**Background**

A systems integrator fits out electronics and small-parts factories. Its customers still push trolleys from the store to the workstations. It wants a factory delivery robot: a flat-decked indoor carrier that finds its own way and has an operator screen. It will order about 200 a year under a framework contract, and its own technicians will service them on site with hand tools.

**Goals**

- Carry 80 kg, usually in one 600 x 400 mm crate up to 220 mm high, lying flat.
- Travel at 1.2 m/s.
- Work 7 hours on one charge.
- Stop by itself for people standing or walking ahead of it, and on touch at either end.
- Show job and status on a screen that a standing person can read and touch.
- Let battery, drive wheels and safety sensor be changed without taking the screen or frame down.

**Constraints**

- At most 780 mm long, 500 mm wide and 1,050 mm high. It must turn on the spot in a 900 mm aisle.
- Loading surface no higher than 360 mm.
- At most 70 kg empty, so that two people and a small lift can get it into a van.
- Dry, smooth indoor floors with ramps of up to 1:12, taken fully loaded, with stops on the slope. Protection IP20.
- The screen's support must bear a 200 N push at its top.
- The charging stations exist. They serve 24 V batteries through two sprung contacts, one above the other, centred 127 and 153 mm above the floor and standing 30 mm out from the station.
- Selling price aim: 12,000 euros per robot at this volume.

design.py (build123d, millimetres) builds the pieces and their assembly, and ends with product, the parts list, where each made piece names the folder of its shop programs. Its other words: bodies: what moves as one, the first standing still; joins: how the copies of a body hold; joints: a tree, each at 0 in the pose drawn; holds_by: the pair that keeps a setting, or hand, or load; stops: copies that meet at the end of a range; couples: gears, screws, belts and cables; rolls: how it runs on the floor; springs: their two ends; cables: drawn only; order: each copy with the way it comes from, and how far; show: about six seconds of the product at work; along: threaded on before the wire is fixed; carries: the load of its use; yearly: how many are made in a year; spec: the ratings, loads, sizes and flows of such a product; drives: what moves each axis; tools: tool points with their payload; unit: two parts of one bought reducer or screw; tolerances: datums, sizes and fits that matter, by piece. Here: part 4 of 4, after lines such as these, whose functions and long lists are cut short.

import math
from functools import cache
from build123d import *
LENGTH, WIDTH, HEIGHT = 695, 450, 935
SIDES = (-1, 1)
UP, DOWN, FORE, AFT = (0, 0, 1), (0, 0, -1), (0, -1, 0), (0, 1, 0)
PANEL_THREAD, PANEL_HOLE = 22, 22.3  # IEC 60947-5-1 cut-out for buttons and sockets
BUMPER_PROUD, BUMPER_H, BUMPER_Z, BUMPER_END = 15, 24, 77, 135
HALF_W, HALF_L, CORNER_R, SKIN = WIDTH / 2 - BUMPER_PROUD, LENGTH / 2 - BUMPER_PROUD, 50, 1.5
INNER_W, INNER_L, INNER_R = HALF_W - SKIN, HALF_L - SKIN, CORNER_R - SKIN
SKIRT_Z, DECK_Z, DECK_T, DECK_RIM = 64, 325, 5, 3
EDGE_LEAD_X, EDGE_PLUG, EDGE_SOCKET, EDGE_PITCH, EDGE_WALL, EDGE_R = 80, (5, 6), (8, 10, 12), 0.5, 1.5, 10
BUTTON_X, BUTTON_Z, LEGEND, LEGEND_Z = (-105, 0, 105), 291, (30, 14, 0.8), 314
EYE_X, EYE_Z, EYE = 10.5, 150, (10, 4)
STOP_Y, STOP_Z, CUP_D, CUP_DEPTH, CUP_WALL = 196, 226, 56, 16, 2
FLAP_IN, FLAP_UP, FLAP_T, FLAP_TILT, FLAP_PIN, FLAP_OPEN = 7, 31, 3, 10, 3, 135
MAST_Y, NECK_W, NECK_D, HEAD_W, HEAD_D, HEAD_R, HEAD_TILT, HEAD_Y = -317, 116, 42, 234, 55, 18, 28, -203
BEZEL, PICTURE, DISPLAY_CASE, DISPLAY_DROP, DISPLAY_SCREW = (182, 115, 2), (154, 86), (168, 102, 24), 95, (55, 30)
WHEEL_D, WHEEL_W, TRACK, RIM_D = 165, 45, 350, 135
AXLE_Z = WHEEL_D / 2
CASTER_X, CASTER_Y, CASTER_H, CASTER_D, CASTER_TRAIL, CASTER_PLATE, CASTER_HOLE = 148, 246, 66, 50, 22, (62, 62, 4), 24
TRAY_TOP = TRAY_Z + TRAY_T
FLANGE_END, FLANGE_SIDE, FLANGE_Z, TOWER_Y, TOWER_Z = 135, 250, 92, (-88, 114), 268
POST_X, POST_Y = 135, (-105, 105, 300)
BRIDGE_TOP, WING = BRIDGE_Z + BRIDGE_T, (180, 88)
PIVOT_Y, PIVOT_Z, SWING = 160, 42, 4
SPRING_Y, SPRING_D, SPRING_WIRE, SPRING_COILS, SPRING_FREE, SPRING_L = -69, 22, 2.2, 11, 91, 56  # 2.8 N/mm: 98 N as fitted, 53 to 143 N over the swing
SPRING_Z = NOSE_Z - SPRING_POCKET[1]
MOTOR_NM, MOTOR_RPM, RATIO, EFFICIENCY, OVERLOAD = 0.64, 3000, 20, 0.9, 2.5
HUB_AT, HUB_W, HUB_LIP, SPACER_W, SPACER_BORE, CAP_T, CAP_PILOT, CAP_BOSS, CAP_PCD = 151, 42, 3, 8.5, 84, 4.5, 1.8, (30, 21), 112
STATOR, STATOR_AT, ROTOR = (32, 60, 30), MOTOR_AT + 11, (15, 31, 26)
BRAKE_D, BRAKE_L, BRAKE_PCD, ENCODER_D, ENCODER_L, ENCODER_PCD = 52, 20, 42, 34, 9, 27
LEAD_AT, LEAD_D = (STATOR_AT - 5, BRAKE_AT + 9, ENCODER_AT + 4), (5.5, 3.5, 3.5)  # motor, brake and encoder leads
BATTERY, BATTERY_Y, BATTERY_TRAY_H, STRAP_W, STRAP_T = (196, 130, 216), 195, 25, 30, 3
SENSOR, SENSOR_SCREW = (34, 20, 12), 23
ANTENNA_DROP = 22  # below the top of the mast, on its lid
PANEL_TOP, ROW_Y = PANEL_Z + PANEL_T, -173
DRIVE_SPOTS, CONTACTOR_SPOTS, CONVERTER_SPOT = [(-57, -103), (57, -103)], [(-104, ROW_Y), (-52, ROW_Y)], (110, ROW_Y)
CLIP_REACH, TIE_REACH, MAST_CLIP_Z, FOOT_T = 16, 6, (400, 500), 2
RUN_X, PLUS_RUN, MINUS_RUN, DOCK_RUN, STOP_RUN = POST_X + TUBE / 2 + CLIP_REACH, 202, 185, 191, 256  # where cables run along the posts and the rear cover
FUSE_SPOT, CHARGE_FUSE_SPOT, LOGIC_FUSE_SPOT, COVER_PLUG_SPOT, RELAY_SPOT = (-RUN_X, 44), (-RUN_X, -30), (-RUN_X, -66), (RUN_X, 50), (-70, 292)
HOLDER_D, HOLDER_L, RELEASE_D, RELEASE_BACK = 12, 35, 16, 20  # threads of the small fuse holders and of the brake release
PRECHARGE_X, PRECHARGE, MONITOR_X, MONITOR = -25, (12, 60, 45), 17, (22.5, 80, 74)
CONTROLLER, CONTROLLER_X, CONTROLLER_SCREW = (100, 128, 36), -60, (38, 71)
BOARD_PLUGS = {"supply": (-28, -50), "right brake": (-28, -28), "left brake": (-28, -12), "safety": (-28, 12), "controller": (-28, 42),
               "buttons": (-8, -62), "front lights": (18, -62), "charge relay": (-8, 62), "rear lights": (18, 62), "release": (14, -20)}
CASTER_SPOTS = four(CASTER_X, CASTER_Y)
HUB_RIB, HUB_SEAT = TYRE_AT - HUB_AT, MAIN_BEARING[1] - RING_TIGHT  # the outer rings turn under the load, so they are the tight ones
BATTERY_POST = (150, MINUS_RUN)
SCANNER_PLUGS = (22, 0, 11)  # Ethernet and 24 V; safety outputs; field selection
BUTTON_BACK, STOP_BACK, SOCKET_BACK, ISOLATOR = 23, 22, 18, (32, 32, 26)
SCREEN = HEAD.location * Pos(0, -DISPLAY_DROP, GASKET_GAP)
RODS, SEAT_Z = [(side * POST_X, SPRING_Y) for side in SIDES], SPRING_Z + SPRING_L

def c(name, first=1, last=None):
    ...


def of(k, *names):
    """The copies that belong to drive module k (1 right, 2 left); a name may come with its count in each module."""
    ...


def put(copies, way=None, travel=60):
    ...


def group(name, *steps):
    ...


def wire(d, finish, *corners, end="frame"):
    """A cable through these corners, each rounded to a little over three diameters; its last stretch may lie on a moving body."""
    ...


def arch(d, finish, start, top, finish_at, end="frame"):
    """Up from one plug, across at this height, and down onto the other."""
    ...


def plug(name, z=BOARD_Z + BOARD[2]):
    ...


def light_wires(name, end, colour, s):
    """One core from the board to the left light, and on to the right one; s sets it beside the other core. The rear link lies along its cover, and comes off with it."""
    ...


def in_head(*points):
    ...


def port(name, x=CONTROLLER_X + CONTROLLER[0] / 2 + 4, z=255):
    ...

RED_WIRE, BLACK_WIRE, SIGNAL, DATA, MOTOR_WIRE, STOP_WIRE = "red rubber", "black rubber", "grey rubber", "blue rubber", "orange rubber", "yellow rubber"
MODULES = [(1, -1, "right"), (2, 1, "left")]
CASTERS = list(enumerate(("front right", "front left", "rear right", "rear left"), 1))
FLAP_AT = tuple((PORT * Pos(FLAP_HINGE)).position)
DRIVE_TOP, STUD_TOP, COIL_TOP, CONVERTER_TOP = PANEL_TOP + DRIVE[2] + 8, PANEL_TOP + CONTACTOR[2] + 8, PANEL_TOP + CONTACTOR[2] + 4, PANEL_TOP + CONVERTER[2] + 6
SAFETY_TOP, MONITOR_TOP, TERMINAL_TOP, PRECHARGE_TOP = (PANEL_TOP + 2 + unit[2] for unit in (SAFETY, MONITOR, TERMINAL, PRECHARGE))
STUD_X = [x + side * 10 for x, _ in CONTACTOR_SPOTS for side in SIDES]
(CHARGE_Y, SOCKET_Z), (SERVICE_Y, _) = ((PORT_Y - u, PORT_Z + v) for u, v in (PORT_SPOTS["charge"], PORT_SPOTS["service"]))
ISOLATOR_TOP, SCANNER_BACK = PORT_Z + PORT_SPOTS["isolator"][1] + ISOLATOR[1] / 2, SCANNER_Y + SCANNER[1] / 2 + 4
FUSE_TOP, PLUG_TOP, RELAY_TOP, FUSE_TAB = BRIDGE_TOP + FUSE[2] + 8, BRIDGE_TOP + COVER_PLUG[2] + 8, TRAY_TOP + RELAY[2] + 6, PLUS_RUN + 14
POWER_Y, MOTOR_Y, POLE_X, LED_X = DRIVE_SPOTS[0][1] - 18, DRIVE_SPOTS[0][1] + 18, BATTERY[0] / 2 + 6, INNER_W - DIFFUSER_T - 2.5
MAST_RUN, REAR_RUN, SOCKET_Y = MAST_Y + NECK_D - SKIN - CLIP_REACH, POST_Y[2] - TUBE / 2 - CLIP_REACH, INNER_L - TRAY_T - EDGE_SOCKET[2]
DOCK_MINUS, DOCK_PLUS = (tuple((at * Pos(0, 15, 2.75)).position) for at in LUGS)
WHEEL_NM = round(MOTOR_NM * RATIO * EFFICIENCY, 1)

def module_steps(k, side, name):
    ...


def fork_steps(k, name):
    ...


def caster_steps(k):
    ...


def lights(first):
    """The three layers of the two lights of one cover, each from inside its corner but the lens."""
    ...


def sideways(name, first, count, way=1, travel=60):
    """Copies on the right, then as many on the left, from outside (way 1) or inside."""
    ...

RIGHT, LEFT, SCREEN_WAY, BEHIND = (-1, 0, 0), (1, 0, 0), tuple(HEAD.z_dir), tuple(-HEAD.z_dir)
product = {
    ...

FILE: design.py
    "bodies": {
        "frame": ["Tray-1"],
        **{f"{name} carrier": of(k, "Carrier", ("Pivot bush", 2), "Spindle", "Reducer case", ("Reducer screw", 4), "Inner spacer", "Circlip", "Motor housing", ("Flange screw", 4),
                                 "Stator", "Shaft seal", "Wave washer", "End shield", "Brake", ("Brake screw", 3), "Encoder", ("Encoder screw", 2), "Motor cap", ("Motor screw", 4), "Phase grommet", "Lead grommet")
           + [x for n in (k, k + 2) for x in of(n, "Wheel bearing inner ring", "Motor bearing outer ring")] for k, _, name in MODULES},
        **{f"{name} wheel": of(k, "Hub", "Tyre", "Hub cap", ("Hub screw", 6), "Reducer output", "Key") + [x for n in (k, k + 2) for x in of(n, "Wheel bearing outer ring", "Outer spacer")] for k, _, name in MODULES},
        **{f"{name} rotor": of(k, "Rotor shaft", "Rotor", "Brake hub", "Brake hub screw", "Brake disc", "Code wheel", "Code wheel screw", "Reducer input", "Sun screw", "Motor bearing inner ring")
           + of(k + 2, "Motor bearing inner ring") for k, _, name in MODULES},
        **{f"{name} fork": of(k, "Caster fork") for k, name in CASTERS},
        **{f"{name} caster wheels": of(k, ("Caster wheel", 2)) for k, name in CASTERS},
        "flap": ["Port flap-1"],
    },
    "joins": [
        # MIG welds of the frame and the deck frame
        *[["Tray-1", x, "weld"] for x in c("Post", 1, 6) + ["Battery tray-1"] + c("Wheel arch", 1, 2)],
        *[[f"Spring beam-{k}", x, "weld"] for k in (1, 2) for x in c("Post", 3 * k - 2, 3 * k - 1)],
        *[[f"Post-{k}", f"Post cap-{k}", "weld"] for k in range(1, 7)],
        *[[f"Cross rail-{k}", f"Post-{k + n}", "weld"] for k in (1, 2) for n in (0, 3)],
        *[[beam, cross, "weld"] for beam in c("Long beam", 1, 2) for cross in c("Cross beam", 1, 4)],
        *[[f"Deck lug-{k}", f"Long beam-{2 - k % 2}", "weld"] for k in range(1, 5)], ["Mast plate-1", "Cross beam-1", "weld"],
        *[[x, gusset, "weld"] for x in ("Mast plate-1", "Cross beam-1") for gusset in c("Mast gusset", 1, 2)],
        # TIG welds of the covers and the mast, ground flush where they show
        *[["Front band-1", x, "weld"] for x in ["Slot ceiling-1"] + c("Ledge", 1, 2)], *[["Slot ceiling-1", x, "weld"] for x in ["Slot floor-1"] + c("Band hanger", 1, 4)], ["Front cover-1", "Sensor plate-1", "weld"],
        *[["Rear cover-1", x, "weld"] for x in c("Ledge", 3, 4) + c("Stop cup", 1, 2) + c("Grip frame", 1, 2)],
        *[["Mast rim-1", x, "weld"] for x in ["Mast foot-1", "Mast front-1", "Mast back-1"] + c("Lid tab", 1, 4)],
        ["Mast foot-1", "Mast front-1", "weld"], ["Mast foot-1", "Mast back-1", "weld"], ["Mast back-1", "Lid bar-1", "weld"],
        # Self-clinching nuts, studs and standoffs
        *[["Tray-1", x, "press"] for x in c("M6 clinch nut", 1, 16) + c("M5 clinch nut", 1, 11) + c("Flange nut", 1, 28) + c("Unit nut", 13, 14) + c("Flange stud", 1, 8) + c("Block stud", 1, 4)],
        *[[f"Cross rail-{1 + n // 2}", f"M5 clinch nut-{12 + n}", "press"] for n in range(4)], *[["Electrical plate-1", x, "press"] for x in c("Unit nut", 1, 12) + c("Plate standoff", 1, 4)],
        *[["Sensor plate-1", x, "press"] for x in c("Flange stud", 9, 10)],
        *[["Bridge-1", x, "press"] for x in c("Board standoff", 1, 6) + c("Unit nut", 15, 22)], *[["Scanner stand-1", x, "press"] for x in c("Levelling stud", 1, 3)],
        # The screws of the drive modules and casters are set with medium threadlocker.
        *[[*of(k, a), b, how] for k, _, _ in MODULES for a, others, how in (
            ("Carrier", of(k, ("Pivot bush", 2)), "press"), ("Pivot fork", of(k, ("Fork dowel", 2)), "press"), ("Spring beam", of(k, "Buffer"), "glue"), ("Droop stop", of(k, "Droop buffer"), "glue"),
            ("Spindle", of(k, "Circlip"), "snap"), ("Tyre", of(k, "Hub"), "overmould"),
            ("Hub", of(k, "Wheel bearing outer ring") + of(k + 2, "Wheel bearing outer ring"), "press"), ("Reducer output", of(k, "Key"), "press"),
            ("Rotor shaft", of(k, "Motor bearing inner ring") + of(k + 2, "Motor bearing inner ring"), "press"), ("Rotor shaft", of(k, "Rotor"), "glue"),
            ("Motor housing", of(k, "Stator", "Phase grommet") + of(k + 2, "Motor bearing outer ring"), "glue"),
            ("Motor housing", of(k, "Shaft seal"), "press"), ("Motor cap", of(k, "Lead grommet"), "glue")) for b in others],
        *[[f"Diffuser-{k}", x, "glue"] for k in range(1, 5) for x in (f"Lens-{k}", f"LED strip-{k}", "Front band-1" if k < 3 else "Rear cover-1")],
        *[["Front band-1", x, "glue"] for x in c("Legend plate", 1, 3)], *[["Battery strap-1", x, "glue"] for x in c("Strap pad", 1, 2)],
        *[[x, f"Cable clip-{k}", "glue"] for k, x in enumerate(c("Post", 1, 2) + c("Post", 4, 5) + 2 * ["Mast back-1"] + ["Post-3", "Post-6"], 1)], *[["Rear cover-1", x, "glue"] for x in c("Tie mount", 1, 3)],
        *[["Top hat rail-1", x, "snap"] for x in ("Safety relay-1", "Speed monitor-1", "Precharge resistor-1", "Terminal block-1")], *[[*of(k, "Emergency stop", "Stop contact block"), "clamp"] for k in (1, 2)],
        *[[*of(k, "Bumper rail", "Safety edge"), "snap"] for k in (1, 2)],
        *[["Port box-1", x, "glue"] for x in c("Flap pin", 1, 2)], ["Tray-1", "Port box-1", "snap"], ["Bridge-1", "Edge trim-1", "snap"],
        ["Mast foot-1", "Mast grommet-1", "press"], ["Mast front-1", "Display gasket-1", "glue"],
    ],
    "joints": [
        *[joint for _, side, name in MODULES for joint in (
            {"name": f"{name} suspension", "type": "hinge", "on": "frame", "moves": f"{name} carrier", "at": [side * POST_X, PIVOT_Y, PIVOT_Z], "axis": LEFT, "range": [-SWING, SWING]},
            {"name": f"{name} wheel", "type": "hinge", "on": f"{name} carrier", "moves": f"{name} wheel", "at": [side * TRACK / 2, 0, AXLE_Z], "axis": LEFT},
            {"name": f"{name} motor", "type": "hinge", "on": f"{name} carrier", "moves": f"{name} rotor", "at": [side * STATOR_AT, 0, AXLE_Z], "axis": LEFT})],
        *[joint for (_, name), (x, y) in zip(CASTERS, CASTER_SPOTS) for joint in (
            {"name": f"{name} swivel", "type": "hinge", "on": "frame", "moves": f"{name} fork", "at": [x, y, CASTER_H - 12], "axis": UP},
            {"name": f"{name} roll", "type": "hinge", "on": f"{name} fork", "moves": f"{name} caster wheels", "at": [x, y + CASTER_TRAIL, CASTER_D / 2], "axis": LEFT})],
        {"name": "port flap", "type": "hinge", "on": "frame", "moves": "flap", "at": FLAP_AT, "axis": AFT, "range": [0, FLAP_OPEN], "holds_by": "hand"},
    ],
    "stops": [*[stop for k, _, name in MODULES for stop in (
        {"joint": f"{name} suspension", "at": -SWING, "between": [f"Carrier-{k}", f"Buffer-{k}"]},
        {"joint": f"{name} suspension", "at": SWING, "between": [f"Carrier-{k}", f"Droop buffer-{k}"]})],
        {"joint": "port flap", "at": 0, "between": ["Port flap-1", "Port box-1"]}, {"joint": "port flap", "at": FLAP_OPEN, "between": ["Port flap-1", "Port box-1"]}],
    "springs": [{"copy": f"Wheel spring-{k}", "from": [f"{name} carrier", [side * POST_X, SPRING_Y, SPRING_Z]], "to": ["frame", [side * POST_X, SPRING_Y, SEAT_Z]]} for k, side, name in MODULES],
    "couples": [{"follows": f"{name} motor", "drive": f"{name} wheel", "ratio": RATIO, "between": of(k, "Reducer input", "Reducer output"), "unit": True} for k, _, name in MODULES],
    "drives": [{"joint": f"{name} wheel", "by": of(k, "Stator", "Rotor"), "rated": WHEEL_NM, "peak": round(WHEEL_NM * OVERLOAD), "speed": MOTOR_RPM * 6 / RATIO, "brake": True} for k, _, name in MODULES],
    "rolls": {"along": FORE, "wheels": [[f"{name} wheel", f"Tyre-{k}"] for k, _, name in MODULES] + [[f"{name} roll", *of(k, ("Caster wheel", 2))] for k, name in CASTERS]},
    "tools": [{"on": "Deck-1", "at": [0, 30, DECK_Z], "payload_kg": 80}],
    "carries": [{"on": ["Deck-1"], "newtons": 785}],
    "tolerances": {"Hub": {"features": [{"at": [HUB_SEAT / 2, 0, HUB_W / 2], "size": "JS6", "ra": 0.8}]}},
    # Rails:
    #   battery, 25.6 V (29.2 full), 40 A fuse, isolator: through a 7.5 A fuse the converter, and through two contactors in series both servo drives (12 A each, 30 A peak for a second; 6 mm2).
    #     The first contactor charges the drives through 10 ohm (2.9 A at most); the second bridges that 0.3 s later.
    #   logic, 24 V 4 A from the converter, on through every stop: both drives' logic, and fused on the interface board the controller (which feeds scanner, low sensor, display and speaker),
    #     safety relay, speed monitor, button lamps, lights and charge relay; 3 A in all
    #   safe, 24 V 1 A from the safety relay's contacts: each contactor's coil, and through the board both brakes (0.3 A each)
    #   push, 24 V 0.6 A from another of its contacts, through the brake release to both brakes
    #   encoders, 5 V 0.1 A from each servo drive's logic
    #   charge, 29.2 V 15 A: the dock contacts through the charge relay, or the socket, through a 20 A fuse to the isolator; with that off, all of it is dead
    # Each motor and its encoder go to the servo drive of its side, each encoder on to the speed monitor, and the drives to the controller by CAN. The three buttons reach the controller through the board.
    # Both stop buttons (two channels, in series), both safety edges, the scanner's safety outputs and the speed monitor go to the safety relay.
    # Stops: the relay opens the drives' quick stop, and the motors brake at 1 m/s2 into the battery. With 80 kg down a 1:12 ramp that asks 231 N of the tyres, which grip with 280 N at a friction of 0.6.
    #   At standstill it takes the torque off and lets the brakes fall. After the scanner the contactors stay in, and the robot goes on once its field is clear. After a button, an edge or overspeed they drop too,
    #   and at once if the speed doesn't fall; the blue button resets them, if both mirror contacts have shown them open.
    # Fields: the speed monitor picks the scanner's by the speed and sense of both wheels. Up to 0.3, 0.6, 0.9 and 1.3 m/s they reach 0.2, 0.4, 0.7 and 1.2 m past the bumper, for stops of 0.08, 0.25, 0.51 and 1.0 m
    #   (0.12 s to answer). On the spot, at standstill, creep and in reverse it ends at the bumper, so that the robot can turn in an aisle, nose up to a station and back away from a wall.
    # On the spot the corners keep to 0.05 m/s: the wheels run at 0.022 m/s, and the monitor trips at 0.027, which is 0.06 at the corners.
    # Creep and reverse are 0.05 m/s, and the monitor trips at 0.06. From that the robot stops 3.6 mm after an edge has switched (0.03 s to answer), within its 5 mm. For longer ways back it turns round.
    # The brake release works only while both stop buttons are out and the robot rolls at under 0.3 m/s; else the relay drops the push rail, and the brakes fall until the blue button is pressed.
    #   The controller stops work with a tenth of the charge left for it. Its second contact, and the charge socket's third pole when a charger is plugged in, open the relay's inhibit input, so that the drives stay off.
    "cables": [
        wire(5, RED_WIRE, (-POLE_X, *BATTERY_POST), (-157, *BATTERY_POST), (-157, BATTERY_POST[0], 283), (-157, 100, 283), (-RUN_X, FUSE_SPOT[1] + 18, 283), (-RUN_X, FUSE_SPOT[1] + 18, FUSE_TOP)),  # battery to fuse
        wire(5, RED_WIRE, (-RUN_X, FUSE_SPOT[1] - 18, FUSE_TOP), (-RUN_X, FUSE_SPOT[1] - 18, 283), (-155, -8, 283), (-155, -92, 283), (-158, -92, 196), (-158, -141, 196), (-158, -141, ISOLATOR_TOP)),  # fuse to isolator
        wire(5, RED_WIRE, (-153, -139, 164), (STUD_X[0], -139, 164), (STUD_X[0], ROW_Y, 164), (STUD_X[0], ROW_Y, STUD_TOP)),  # isolator to first contactor
        arch(5, RED_WIRE, (STUD_X[1], ROW_Y, STUD_TOP), 162, (STUD_X[2], ROW_Y, STUD_TOP)),  # first to second contactor
        wire(2, RED_WIRE, (STUD_X[2], ROW_Y - 4, 138), (STUD_X[2], -196, 138), (PRECHARGE_X, -196, 138), (PRECHARGE_X, -196, PRECHARGE_TOP)),  # precharge, across the second contactor
        wire(2, RED_WIRE, (STUD_X[3] + 4, ROW_Y, 138), (PRECHARGE_X, ROW_Y, 138), (PRECHARGE_X, ROW_Y, PRECHARGE_TOP)),
        arch(5, RED_WIRE, (STUD_X[3], ROW_Y, STUD_TOP), 165, (-48, POWER_Y, DRIVE_TOP)),  # contactor to right drive
        arch(5, RED_WIRE, (-24, POWER_Y, DRIVE_TOP), 145, (24, POWER_Y, DRIVE_TOP)),  # on to left drive
        wire(5, BLACK_WIRE, (POLE_X, *BATTERY_POST), (RUN_X, *BATTERY_POST), (RUN_X, -188, MINUS_RUN), (48, -188, MINUS_RUN), (48, -188, TERMINAL_TOP)),  # battery to 0 V terminal
        arch(5, BLACK_WIRE, (48, -158, TERMINAL_TOP), 150, (48, POWER_Y, DRIVE_TOP)),  # 0 V to left drive
        arch(5, BLACK_WIRE, (36, POWER_Y, DRIVE_TOP), 158, (-36, POWER_Y, DRIVE_TOP)),  # on to right drive
        wire(5, RED_WIRE, (-RUN_X, -158, ISOLATOR_TOP), (-RUN_X, -158, PLUS_RUN), (-RUN_X, LOGIC_FUSE_SPOT[1] - HOLDER_D / 2, PLUS_RUN)),  # isolator to logic fuse
        wire(5, RED_WIRE, (-RUN_X, LOGIC_FUSE_SPOT[1] + HOLDER_D / 2, PLUS_RUN), (-RUN_X, CHARGE_FUSE_SPOT[1] - HOLDER_D / 2, PLUS_RUN)),  # on to the charge fuse
        wire(2.5, RED_WIRE, (HOLDER_D / 2 - RUN_X, LOGIC_FUSE_SPOT[1], FUSE_TAB), (-84, LOGIC_FUSE_SPOT[1], FUSE_TAB), (-84, LOGIC_FUSE_SPOT[1], 172), (-84, -218, 172), (114, -218, 172),
             (114, -196, 172), (114, -196, CONVERTER_TOP)),  # logic fuse to converter
        arch(2.5, BLACK_WIRE, (38, -196, TERMINAL_TOP), 145, (102, -196, CONVERTER_TOP)),  # 0 V to converter
        wire(4, SIGNAL, (110, -150, CONVERTER_TOP), (110, -150, 170), (110, -66, 170), (20, -66, 170), (20, -66, 280), plug("supply", 280), plug("supply")),  # converter to board, two cores
        arch(2.5, SIGNAL, (100, -150, CONVERTER_TOP), 138, (68, POWER_Y, DRIVE_TOP)),  # converter to the left drive's logic, two cores
        arch(2.5, SIGNAL, (60, POWER_Y, DRIVE_TOP), 166, (-60, POWER_Y, DRIVE_TOP)),  # on to the right drive's
        arch(3, STOP_WIRE, (-14, -146, SAFETY_TOP), 191, (-90, POWER_Y, DRIVE_TOP)),  # quick stop and both channels of torque off to the right drive
        wire(3, STOP_WIRE, *[(side * 90, *spot) for side in SIDES for spot in ((MOTOR_Y, DRIVE_TOP), (MOTOR_Y, 134), (-106, 134))[::-side]]),  # on to the left drive
        *[wire(3, SIGNAL, (side * 27, MOTOR_Y, DRIVE_TOP), (side * 27, MOTOR_Y, 172), (x, -110, 172), (x, -146, 172), (x, -146, MONITOR_TOP)) for side, x in zip(SIDES, (11, 22))],  # each encoder on to the speed monitor
        arch(3, STOP_WIRE, (20, -178, MONITOR_TOP), 191, (0, -178, SAFETY_TOP)),  # its 24 V, standstill and overspeed
        wire(3.5, STOP_WIRE, (SCANNER_PLUGS[2], -208, MONITOR_TOP), (SCANNER_PLUGS[2], -208, 197), (SCANNER_PLUGS[2], SCANNER_BACK, 197)),  # field selection
        *[cable for _, side, name in MODULES for cable in (
            arch(LEAD_D[0], MOTOR_WIRE, (side * LEAD_AT[0], MOTOR_Y, DRIVE_TOP), 185, (side * LEAD_AT[0], 0, AXLE_Z + STATOR[1] / 2 - 1), f"{name} carrier"),  # three phases
            arch(LEAD_D[2], SIGNAL, (side * LEAD_AT[2], MOTOR_Y, DRIVE_TOP), 158, (side * LEAD_AT[2], 0, AXLE_Z + ENCODER_D / 2), f"{name} carrier"))],  # encoder
        wire(LEAD_D[1], SIGNAL, plug("right brake"), plug("right brake", 268), (20, -28, 268), (20, -28, 184), (-LEAD_AT[1], -28, 184), (-LEAD_AT[1], 0, 184), (-LEAD_AT[1], 0, AXLE_Z + BRAKE_D / 2), end="right carrier"),
        wire(LEAD_D[1], SIGNAL, plug("left brake"), plug("left brake", 268), (12, -12, 268), (12, -12, 184), (LEAD_AT[1], 0, 184), (LEAD_AT[1], 0, AXLE_Z + BRAKE_D / 2), end="left carrier"),
        wire(3, SIGNAL, (-165, -110, 160), (-165, -80, 160), (-165, -80, 182), (-115, -80, 182), (-115, -80, 211), (12, -73, 211), (12, -73, 288), (plug("release")[0], -73, 288), plug("release", 288), plug("release")),  # brake release
        wire(2, STOP_WIRE, (-170, CHARGE_Y, SOCKET_Z + PANEL_THREAD / 2), (-170, -118, 152)),  # charger's pilot
        wire(3, STOP_WIRE, (-172, -118, 168), (-172, -118, 191), (-172, -168, 191), (-12, -168, 191), (-12, -168, SAFETY_TOP)),  # with the brake release's second contact to the inhibit input
        wire(3.5, DATA, port("drives"), port("drives", 8), port("drives", 8, 189), (8, POWER_Y, 189), (90, POWER_Y, 189), (90, POWER_Y, DRIVE_TOP)),  # CAN
        arch(3.5, DATA, (78, POWER_Y, DRIVE_TOP), 178, (-78, POWER_Y, DRIVE_TOP)),  # CAN on to the right drive, which ends it with 120 ohm
        wire(4.5, DATA, port("scanner"), port("scanner", 14), port("scanner", 14, 197), (14, -90, 197), (SCANNER_PLUGS[0], -140, 197), (SCANNER_PLUGS[0], SCANNER_BACK, 197)),  # scanner: Ethernet and 24 V
        wire(3.5, STOP_WIRE, (SCANNER_PLUGS[1], SCANNER_BACK, 197), (SCANNER_PLUGS[1], -208, 197), (SCANNER_PLUGS[1], -208, SAFETY_TOP)),  # its safety outputs
        wire(3, SIGNAL, port("sensor"), port("sensor", 8), port("sensor", 8, 200), port("sensor", -24, 200), (-24, -212, 200), (-48, -212, 200), (-48, -321, 200), (-8, -321, 200), (-8, -321, EYE_Z + SENSOR[1] / 2)),
        wire(4, DATA, port("service"), port("service", 8), port("service", 8, 214), port("service", -90, 214), (-90, -60, 197), (-90, SERVICE_Y, 197), (-140, SERVICE_Y, 197), (-140, SERVICE_Y, SOCKET_Z), (-154.5, SERVICE_Y, SOCKET_Z)),
        arch(5, SIGNAL, (CONTROLLER_X + 35, BOARD_PLUGS["controller"][1], BRIDGE_TOP + CONTROLLER[2] + 4), 295, plug("controller")),  # 24 V, inputs and outputs
        wire(3, STOP_WIRE, plug("safety"), plug("safety", 272), (20, 12, 272), (20, 12, 222), (-8, 12, 222), (-8, -35, 222), (-8, -65, 198), (-8, -140, 198), (-8, -140, SAFETY_TOP)),  # 24 V, reset, safe rail, push rail
        wire(3.5, STOP_WIRE, (0, -162, SAFETY_TOP), (0, -162, 191), (100, -162, 191), (140, -162, 200), (174, -162, 200), (174, -96, 200), (174, -96, 268), (174, 0, 268),
             (RUN_X, COVER_PLUG_SPOT[1] - 7, 268), (RUN_X, COVER_PLUG_SPOT[1] - 7, PLUG_TOP)),  # stop loop, four cores, to the rear cover's plug
        arch(3.5, STOP_WIRE, (RUN_X, COVER_PLUG_SPOT[1] + 7, PLUG_TOP), 268, (RUN_X, STOP_Y - 10, STOP_Z + 15)),  # on to the left stop button
        wire(3.5, STOP_WIRE, (RUN_X, STOP_Y + 10, STOP_Z + 15), (RUN_X, STOP_Y + 10, STOP_RUN), (RUN_X, INNER_L - TIE_REACH, STOP_RUN), (-RUN_X, INNER_L - TIE_REACH, STOP_RUN), (-RUN_X, STOP_Y + 10, STOP_RUN),
             (-RUN_X, STOP_Y + 10, STOP_Z + 15)),  # along the cover to the right one
        wire(3, STOP_WIRE, (-EDGE_LEAD_X, -SOCKET_Y, BUMPER_Z), (-EDGE_LEAD_X, -304, BUMPER_Z), (-EDGE_LEAD_X, -304, 191), (-EDGE_LEAD_X, -202, 191), (-12, -202, 191), (-12, -202, SAFETY_TOP)),  # front edge
        wire(3, STOP_WIRE, (EDGE_LEAD_X, SOCKET_Y, BUMPER_Z), (EDGE_LEAD_X, 304, BUMPER_Z), (EDGE_LEAD_X, 304, MINUS_RUN), (100, REAR_RUN, MINUS_RUN), (172, REAR_RUN, MINUS_RUN), (172, -120, MINUS_RUN),
             (172, -196, 192), (0, -196, 192), (0, -196, SAFETY_TOP)),  # rear edge
        arch(3, STOP_WIRE, (CONTACTOR_SPOTS[0][0], ROW_Y - 13, COIL_TOP), 191, (-12, ROW_Y - 13, SAFETY_TOP)),  # coil and mirror contact of each contactor
        arch(3, STOP_WIRE, (CONTACTOR_SPOTS[1][0], ROW_Y + 13, COIL_TOP), 191, (-12, ROW_Y + 17, SAFETY_TOP)),
        wire(3, SIGNAL, port("speaker"), port("speaker", 8), port("speaker", 8, 220), port("speaker", -181.5, 220)),  # speaker

        wire(3, BLACK_WIRE, (CONTROLLER_X - 10, -68, 257), (CONTROLLER_X - 10, -190, 257), (-6, -260, 257), (-6, MAST_RUN, 257), (-6, MAST_RUN, 700),
             *in_head((-18, -160, -42), (-18, -70, -33), (0, -45, -33), (0, -ANTENNA_DROP, -33), (0, -ANTENNA_DROP, 12 - HEAD_D))),  # antenna
        wire(6, BLACK_WIRE, (-45, -68, 262), (-45, -190, 262), (0, -240, 262), (0, MAST_RUN, 262), (0, MAST_RUN, 700), tuple((SCREEN * Pos(0, -DISPLAY_CASE[1] / 2, -DISPLAY_CASE[2] - 5)).position)),  # display
        wire(3.5, DATA, (CONTROLLER_X, 68, 262), (CONTROLLER_X, 125, 262), (CONTROLLER_X, 125, 298), (CONTROLLER_X, BATTERY_Y - 55, 298)),  # battery CAN, up between cross beam and pack
        wire(3, SIGNAL, plug("buttons"), plug("buttons", 264), (64, -285, 264), (BUTTON_X[2], -285, 264), (BUTTON_X[2], -285, BUTTON_Z), (BUTTON_X[2], BUTTON_BACK - HALF_L, BUTTON_Z)),
        *[arch(3, SIGNAL, (a, y, BUTTON_Z - PANEL_THREAD / 2), 266, (b, y, BUTTON_Z - PANEL_THREAD / 2)) for a, b, y in zip(BUTTON_X, BUTTON_X[1:], (-313, -319))],
        *[cable for end, name in ((-1, "front lights"), (1, "rear lights")) for colour, s in ((RED_WIRE, -1.25), (BLACK_WIRE, 1.25)) for cable in light_wires(name, end, colour, s)],
        wire(3, SIGNAL, plug("charge relay"), plug("charge relay", 272), (100, 82, 272), (156, 82, 272), (156, 125, 272), (156, 125, 198), (156, 276, 198), (-30, 276, 198),
             (RELAY_SPOT[0] + 8, RELAY_SPOT[1] - 8, 198), (RELAY_SPOT[0] + 8, RELAY_SPOT[1] - 8, RELAY_TOP)),  # charge relay's coil
        arch(4, RED_WIRE, DOCK_PLUS, 182, (RELAY_SPOT[0] + 8, RELAY_SPOT[1] + 8, RELAY_TOP)),  # dock to charge relay
        wire(4, RED_WIRE, (RELAY_SPOT[0] - 8, RELAY_SPOT[1] - 8, RELAY_TOP), (RELAY_SPOT[0] - 8, RELAY_SPOT[1] - 8, PLUS_RUN), (-110, REAR_RUN, PLUS_RUN), (-RUN_X, REAR_RUN, PLUS_RUN), (-RUN_X, 40, PLUS_RUN),
             (-RUN_X, -10, FUSE_TAB), (-RUN_X, CHARGE_FUSE_SPOT[1] + HOLDER_D / 2, FUSE_TAB)),  # on to the charge fuse
        wire(4, BLACK_WIRE, DOCK_MINUS, (*DOCK_MINUS[:2], 97), (50, REAR_RUN, 97), (50, REAR_RUN, DOCK_RUN), (160, REAR_RUN, DOCK_RUN), (160, -176, DOCK_RUN), (38, -176, DOCK_RUN), (38, -176, TERMINAL_TOP)),  # dock to 0 V
        wire(4, RED_WIRE, (-172, CHARGE_Y + PANEL_THREAD / 2, SOCKET_Z), (-172, -96, SOCKET_Z), (-172, -96, FUSE_TAB), (-186, -60, FUSE_TAB), (-186, CHARGE_FUSE_SPOT[1], FUSE_TAB), (-RUN_X - HOLDER_D / 2, CHARGE_FUSE_SPOT[1], FUSE_TAB)),  # charge socket
        wire(4, BLACK_WIRE, (-162.5, -129, SOCKET_Z), (-140, -129, SOCKET_Z), (-140, -129, 154), (38, -129, 154), (38, -155, 154), (38, -155, TERMINAL_TOP)),
    ],
    "order": [
        put(["Tray-1"]), put(c("M6 clinch nut", 1, 16) + c("M5 clinch nut", 1, 9), UP), put(c("M5 clinch nut", 10, 11) + c("Unit nut", 13, 14), DOWN),
        *sideways("Flange nut", 1, 8, -1, 20), *[step for first, way in ((17, AFT), (23, FORE)) for step in (*sideways("Flange nut", first, 2, -1, 20), put(c("Flange nut", first + 4, first + 5), way, 20))],
        put(c("Flange stud", 1, 8), RIGHT, 20), put(c("Block stud", 1, 4), AFT, 30),
        put(["Battery tray-1"], UP), put(c("Post", 1, 6), UP), put(c("Post cap", 1, 6), UP),
        *[{"put": c("Wheel arch", k), "path": [[-side * 8, 0, 0], [0, 0, 220]]} for k, side, _ in MODULES], put(c("Spring beam", 1, 2), UP, 150),
        *[step for k in (1, 2) for step in (group(f"cross rail {k}", put(c("Cross rail", k)), put(c("M5 clinch nut", 10 + 2 * k, 11 + 2 * k), DOWN)), put([f"@cross rail {k}"], UP, 100))],
        put(c("Buffer", 1, 2), DOWN), put(c("Spring rod", 1, 2), DOWN, 150), put(c("Rod nut", 1, 2), UP), put(c("Preload nut", 1, 2), DOWN, 130), put(c("Preload nut", 3, 4), DOWN, 130),
        *[step for k, _, name in MODULES for step in fork_steps(k, name)], *[step for k, _ in CASTERS for step in caster_steps(k)], put(["Earthing strap-1"], DOWN), put(["Earthing screw-1"], DOWN),
        put(["Edge socket-1"], AFT, 20), put(["Edge socket-2"], FORE, 20),
        group("contacts", put(["Contact block-1"]), put(c("Charging contact", 1, 2), AFT), put(c("Contact screw", 1, 4), AFT), put(c("Contact nut", 1, 4), FORE),
              put(c("Terminal sleeve", 1, 2), FORE), put(c("Ring lug", 1, 2), FORE), put(c("Terminal screw", 1, 2), FORE)),
        put(["@contacts"], FORE, 30), put(c("Block nut", 1, 4), FORE, 20), put(["Charge relay-1"], UP, 240), put(c("Unit screw", 13, 14), UP),
        put(["Speaker-1"], LEFT, 20), put(c("Speaker nut", 1, 4), LEFT, 20),
        group("port plate", put(["Port plate-1"]), put(["Charge socket-1", "Service port-1", "Brake release-1"], RIGHT), put(c("Panel nut", 7, 8) + ["Release nut-1"], LEFT),
              put(["Isolator-1"], LEFT), put(["Panel nut-6"], RIGHT)),
        {"put": ["@port plate"], "path": [[9.5, 0, 0], [0, 0, 200]]}, put(c("Port nut", 1, 4), LEFT, 15), *sideways("Cable clip", 1, 2, 1, 10), put(c("Cable clip", 7, 8), FORE, 10),
        group("bridge", put(["Bridge-1"]), put(c("Board standoff", 1, 6) + c("Unit nut", 15, 22), DOWN), put(["Edge trim-1"], UP),
              put(["Controller-1", "Interface board-1", "Fuse block-1", "Charge fuse-1", "Logic fuse-1", "Cover plug-1"], UP), put(c("Unit screw", 15, 22) + c("Board screw", 1, 6), UP), put(c("Fuse nut", 1, 2), DOWN)),
        put(["@bridge"], UP, 110), put(c("Bridge screw", 1, 4), UP),
        group("electrical plate", put(["Electrical plate-1"]), put(c("Unit nut", 1, 12), DOWN), put(c("Plate standoff", 1, 4), UP), put(c("Servo drive", 1, 2) + c("Contactor", 1, 2) + ["Converter-1", "Top hat rail-1"], UP),
              put(c("Unit screw", 1, 12), UP), put(["Safety relay-1", "Speed monitor-1", "Precharge resistor-1", "Terminal block-1"], UP)),
        {"put": ["@electrical plate"], "path": [[0, 0, FLANGE_Z + 1 - TRAY_TOP], [0, -280, 0]]}, put(c("Plate screw", 1, 4), DOWN),
        # The harness is laid and landed on the electrical plate here, with nothing above it.
        group("deck frame", put(["Long beam-1"]), put(c("Cross beam", 1, 4), LEFT), put(["Long beam-2"], LEFT), put(c("Deck lug", 1, 4) + ["Mast plate-1"], UP), put(c("Mast gusset", 1, 2), DOWN)),
        put(["@deck frame"], UP), put(c("Beam screw", 1, 6), UP), put(["Mast pad-1"], UP),
        group("mast lid", put(["Mast lid-1"]), put(["Antenna-1"], BEHIND, 30), put(["Antenna nut-1"], SCREEN_WAY)),
        group("mast", put(["Mast foot-1"]), put(["Mast rim-1"], UP), put(["Mast front-1"], (0, -1, 0.2), 160), put(c("Lid tab", 1, 4), BEHIND), put(["Mast back-1"], AFT), put(["Lid bar-1"], UP, 40),
              put(["Mast grommet-1"], UP, 250), {"put": c("Cable clip", 5, 6), "path": [[0, -5, 0], [0, 0, 200], [0, 150, 0]]},
              put(["Display gasket-1"], SCREEN_WAY), put(["Display-1", "Display glass-1"], SCREEN_WAY), put(c("Display clamp", 1, 2), BEHIND), put(c("Clamp screw", 1, 4), BEHIND),
              put(["@mast lid"], BEHIND), put(c("Lid screw", 1, 4), BEHIND), put(c("Lid screw", 5, 6), AFT)),
        put(["@mast"], UP), put(c("Foot screw", 1, 4), UP, 30),
        # What wears or needs service comes off with the frame and the mast standing: the battery upward, drive modules and scanner downward, front band and electrical plate forward, covers, bumpers and deck.
        put(c("Strap rod", 1, 2), UP, 260), put(c("Jam nut", 1, 2), UP, 260), put(["Battery-1"], UP, 260),
        group("strap", put(["Battery strap-1"]), put(c("Strap pad", 1, 2), DOWN)), put(["@strap"], UP, 80), put(c("Strap nut", 1, 2), UP),
        *[step for module in MODULES for step in module_steps(*module)], put(["Belly pan-1"], DOWN), put(c("Pan screw", 1, 4), DOWN),
        group("front band", put(["Front band-1"]), put(["Slot ceiling-1"], UP, 90), put(c("Band hanger", 1, 4), UP), put(["Slot floor-1"], DOWN), put(c("Ledge", 1, 2), UP), *lights(1),
              *[put(c(f"{job} button") + c(f"{job} button cap"), FORE) for job in ("Start", "Reset", "Halt")], put(c("Panel nut", 1, 3), AFT), put(c("Legend plate", 1, 3), FORE)),
        put(["@front band"], FORE, 280), put(c("Band screw", 1, 4), UP),
        group("scanner", put(["Levelling plate-1"]), put(["Scanner-1"], UP), put(c("Scanner screw", 1, 4), DOWN)),
        group("scanner stand", put(["Scanner stand-1"]), put(c("Levelling stud", 1, 3), DOWN, 40), put(c("Levelling nut", 1, 3), UP), put(["@scanner"], UP), put(c("Levelling nut", 4, 6), UP)),
        put(["@scanner stand"], DOWN, 220), put(c("Stand screw", 1, 4), DOWN),
        group("sensor plate", put(["Sensor plate-1"]), put(c("Flange stud", 9, 10), FORE, 20)),
        group("front cover", put(["Front cover-1"]), put(["@sensor plate"], AFT), put(["Low sensor-1"], AFT, 30), put(c("Sensor nut", 1, 2), AFT, 20)), put(["@front cover"], FORE, 280),
        group("port box", put(["Port box-1"]), put(["Port flap-1"], RIGHT), put(["Flap pin-1"], AFT, 30), put(["Flap pin-2"], FORE, 30)), put(["@port box"], RIGHT, 40),
        group("rear cover", put(["Rear cover-1"]), put(c("Ledge", 3, 4), UP), *sideways("Stop cup", 1, 1, -1), *sideways("Grip frame", 1, 1, -1), *lights(3), put(c("Tie mount", 1, 3), FORE),
              *[put(of(k, "Emergency stop", "Emergency stop head"), (side, 0, 0)) for k, side, _ in MODULES], *sideways("Panel nut", 4, 1, -1), *sideways("Stop contact block", 1, 1, -1),
              *sideways("Grip", 1, 1), *sideways("Grip screw", 1, 2)),
        put(["@rear cover"], AFT, 420), *sideways("Cover screw", 1, 8),
        *[step for k, end, way in ((1, 0, FORE), (2, 6, AFT)) for step in (
            put(c("Bumper rail", k), way, 220), *sideways("Rail screw", end + 1, 2), put(c("Rail screw", end + 5, end + 6), way), put(c("Safety edge", k), way, 220))],
        {"put": ["Deck-1"], "path": [[0, 0, 12], [0, 200, 0], [0, 0, 100]]}, put(c("Deck edge screw", 1, 8) + c("Deck screw", 1, 4), UP),
    ],
    "show": [
        {"move": {"roll": 900}, "seconds": 2.5},
        {"light": True, "seconds": 0.5},
        {"move": {f"{name} swivel": 180 for _, name in CASTERS}, "seconds": 0.7},
        {"move": {"roll": 800}, "seconds": 2, "steady": True},
        {"move": {"port flap": 70}, "seconds": 0.6},
    ],
    "spec": {"size": [LENGTH, WIDTH, HEIGHT], "grams": 56400, "volts": 24, "watts": 100, "ip": 20, "run_hours": 7,
             "loads": [{"on": "Deck-1", "newtons": 785, "way": DOWN}, {"on": "Mast rim-1", "newtons": 200, "way": AFT, "at": in_head((0, 0, -HEAD_D / 2))[0]}]},
}
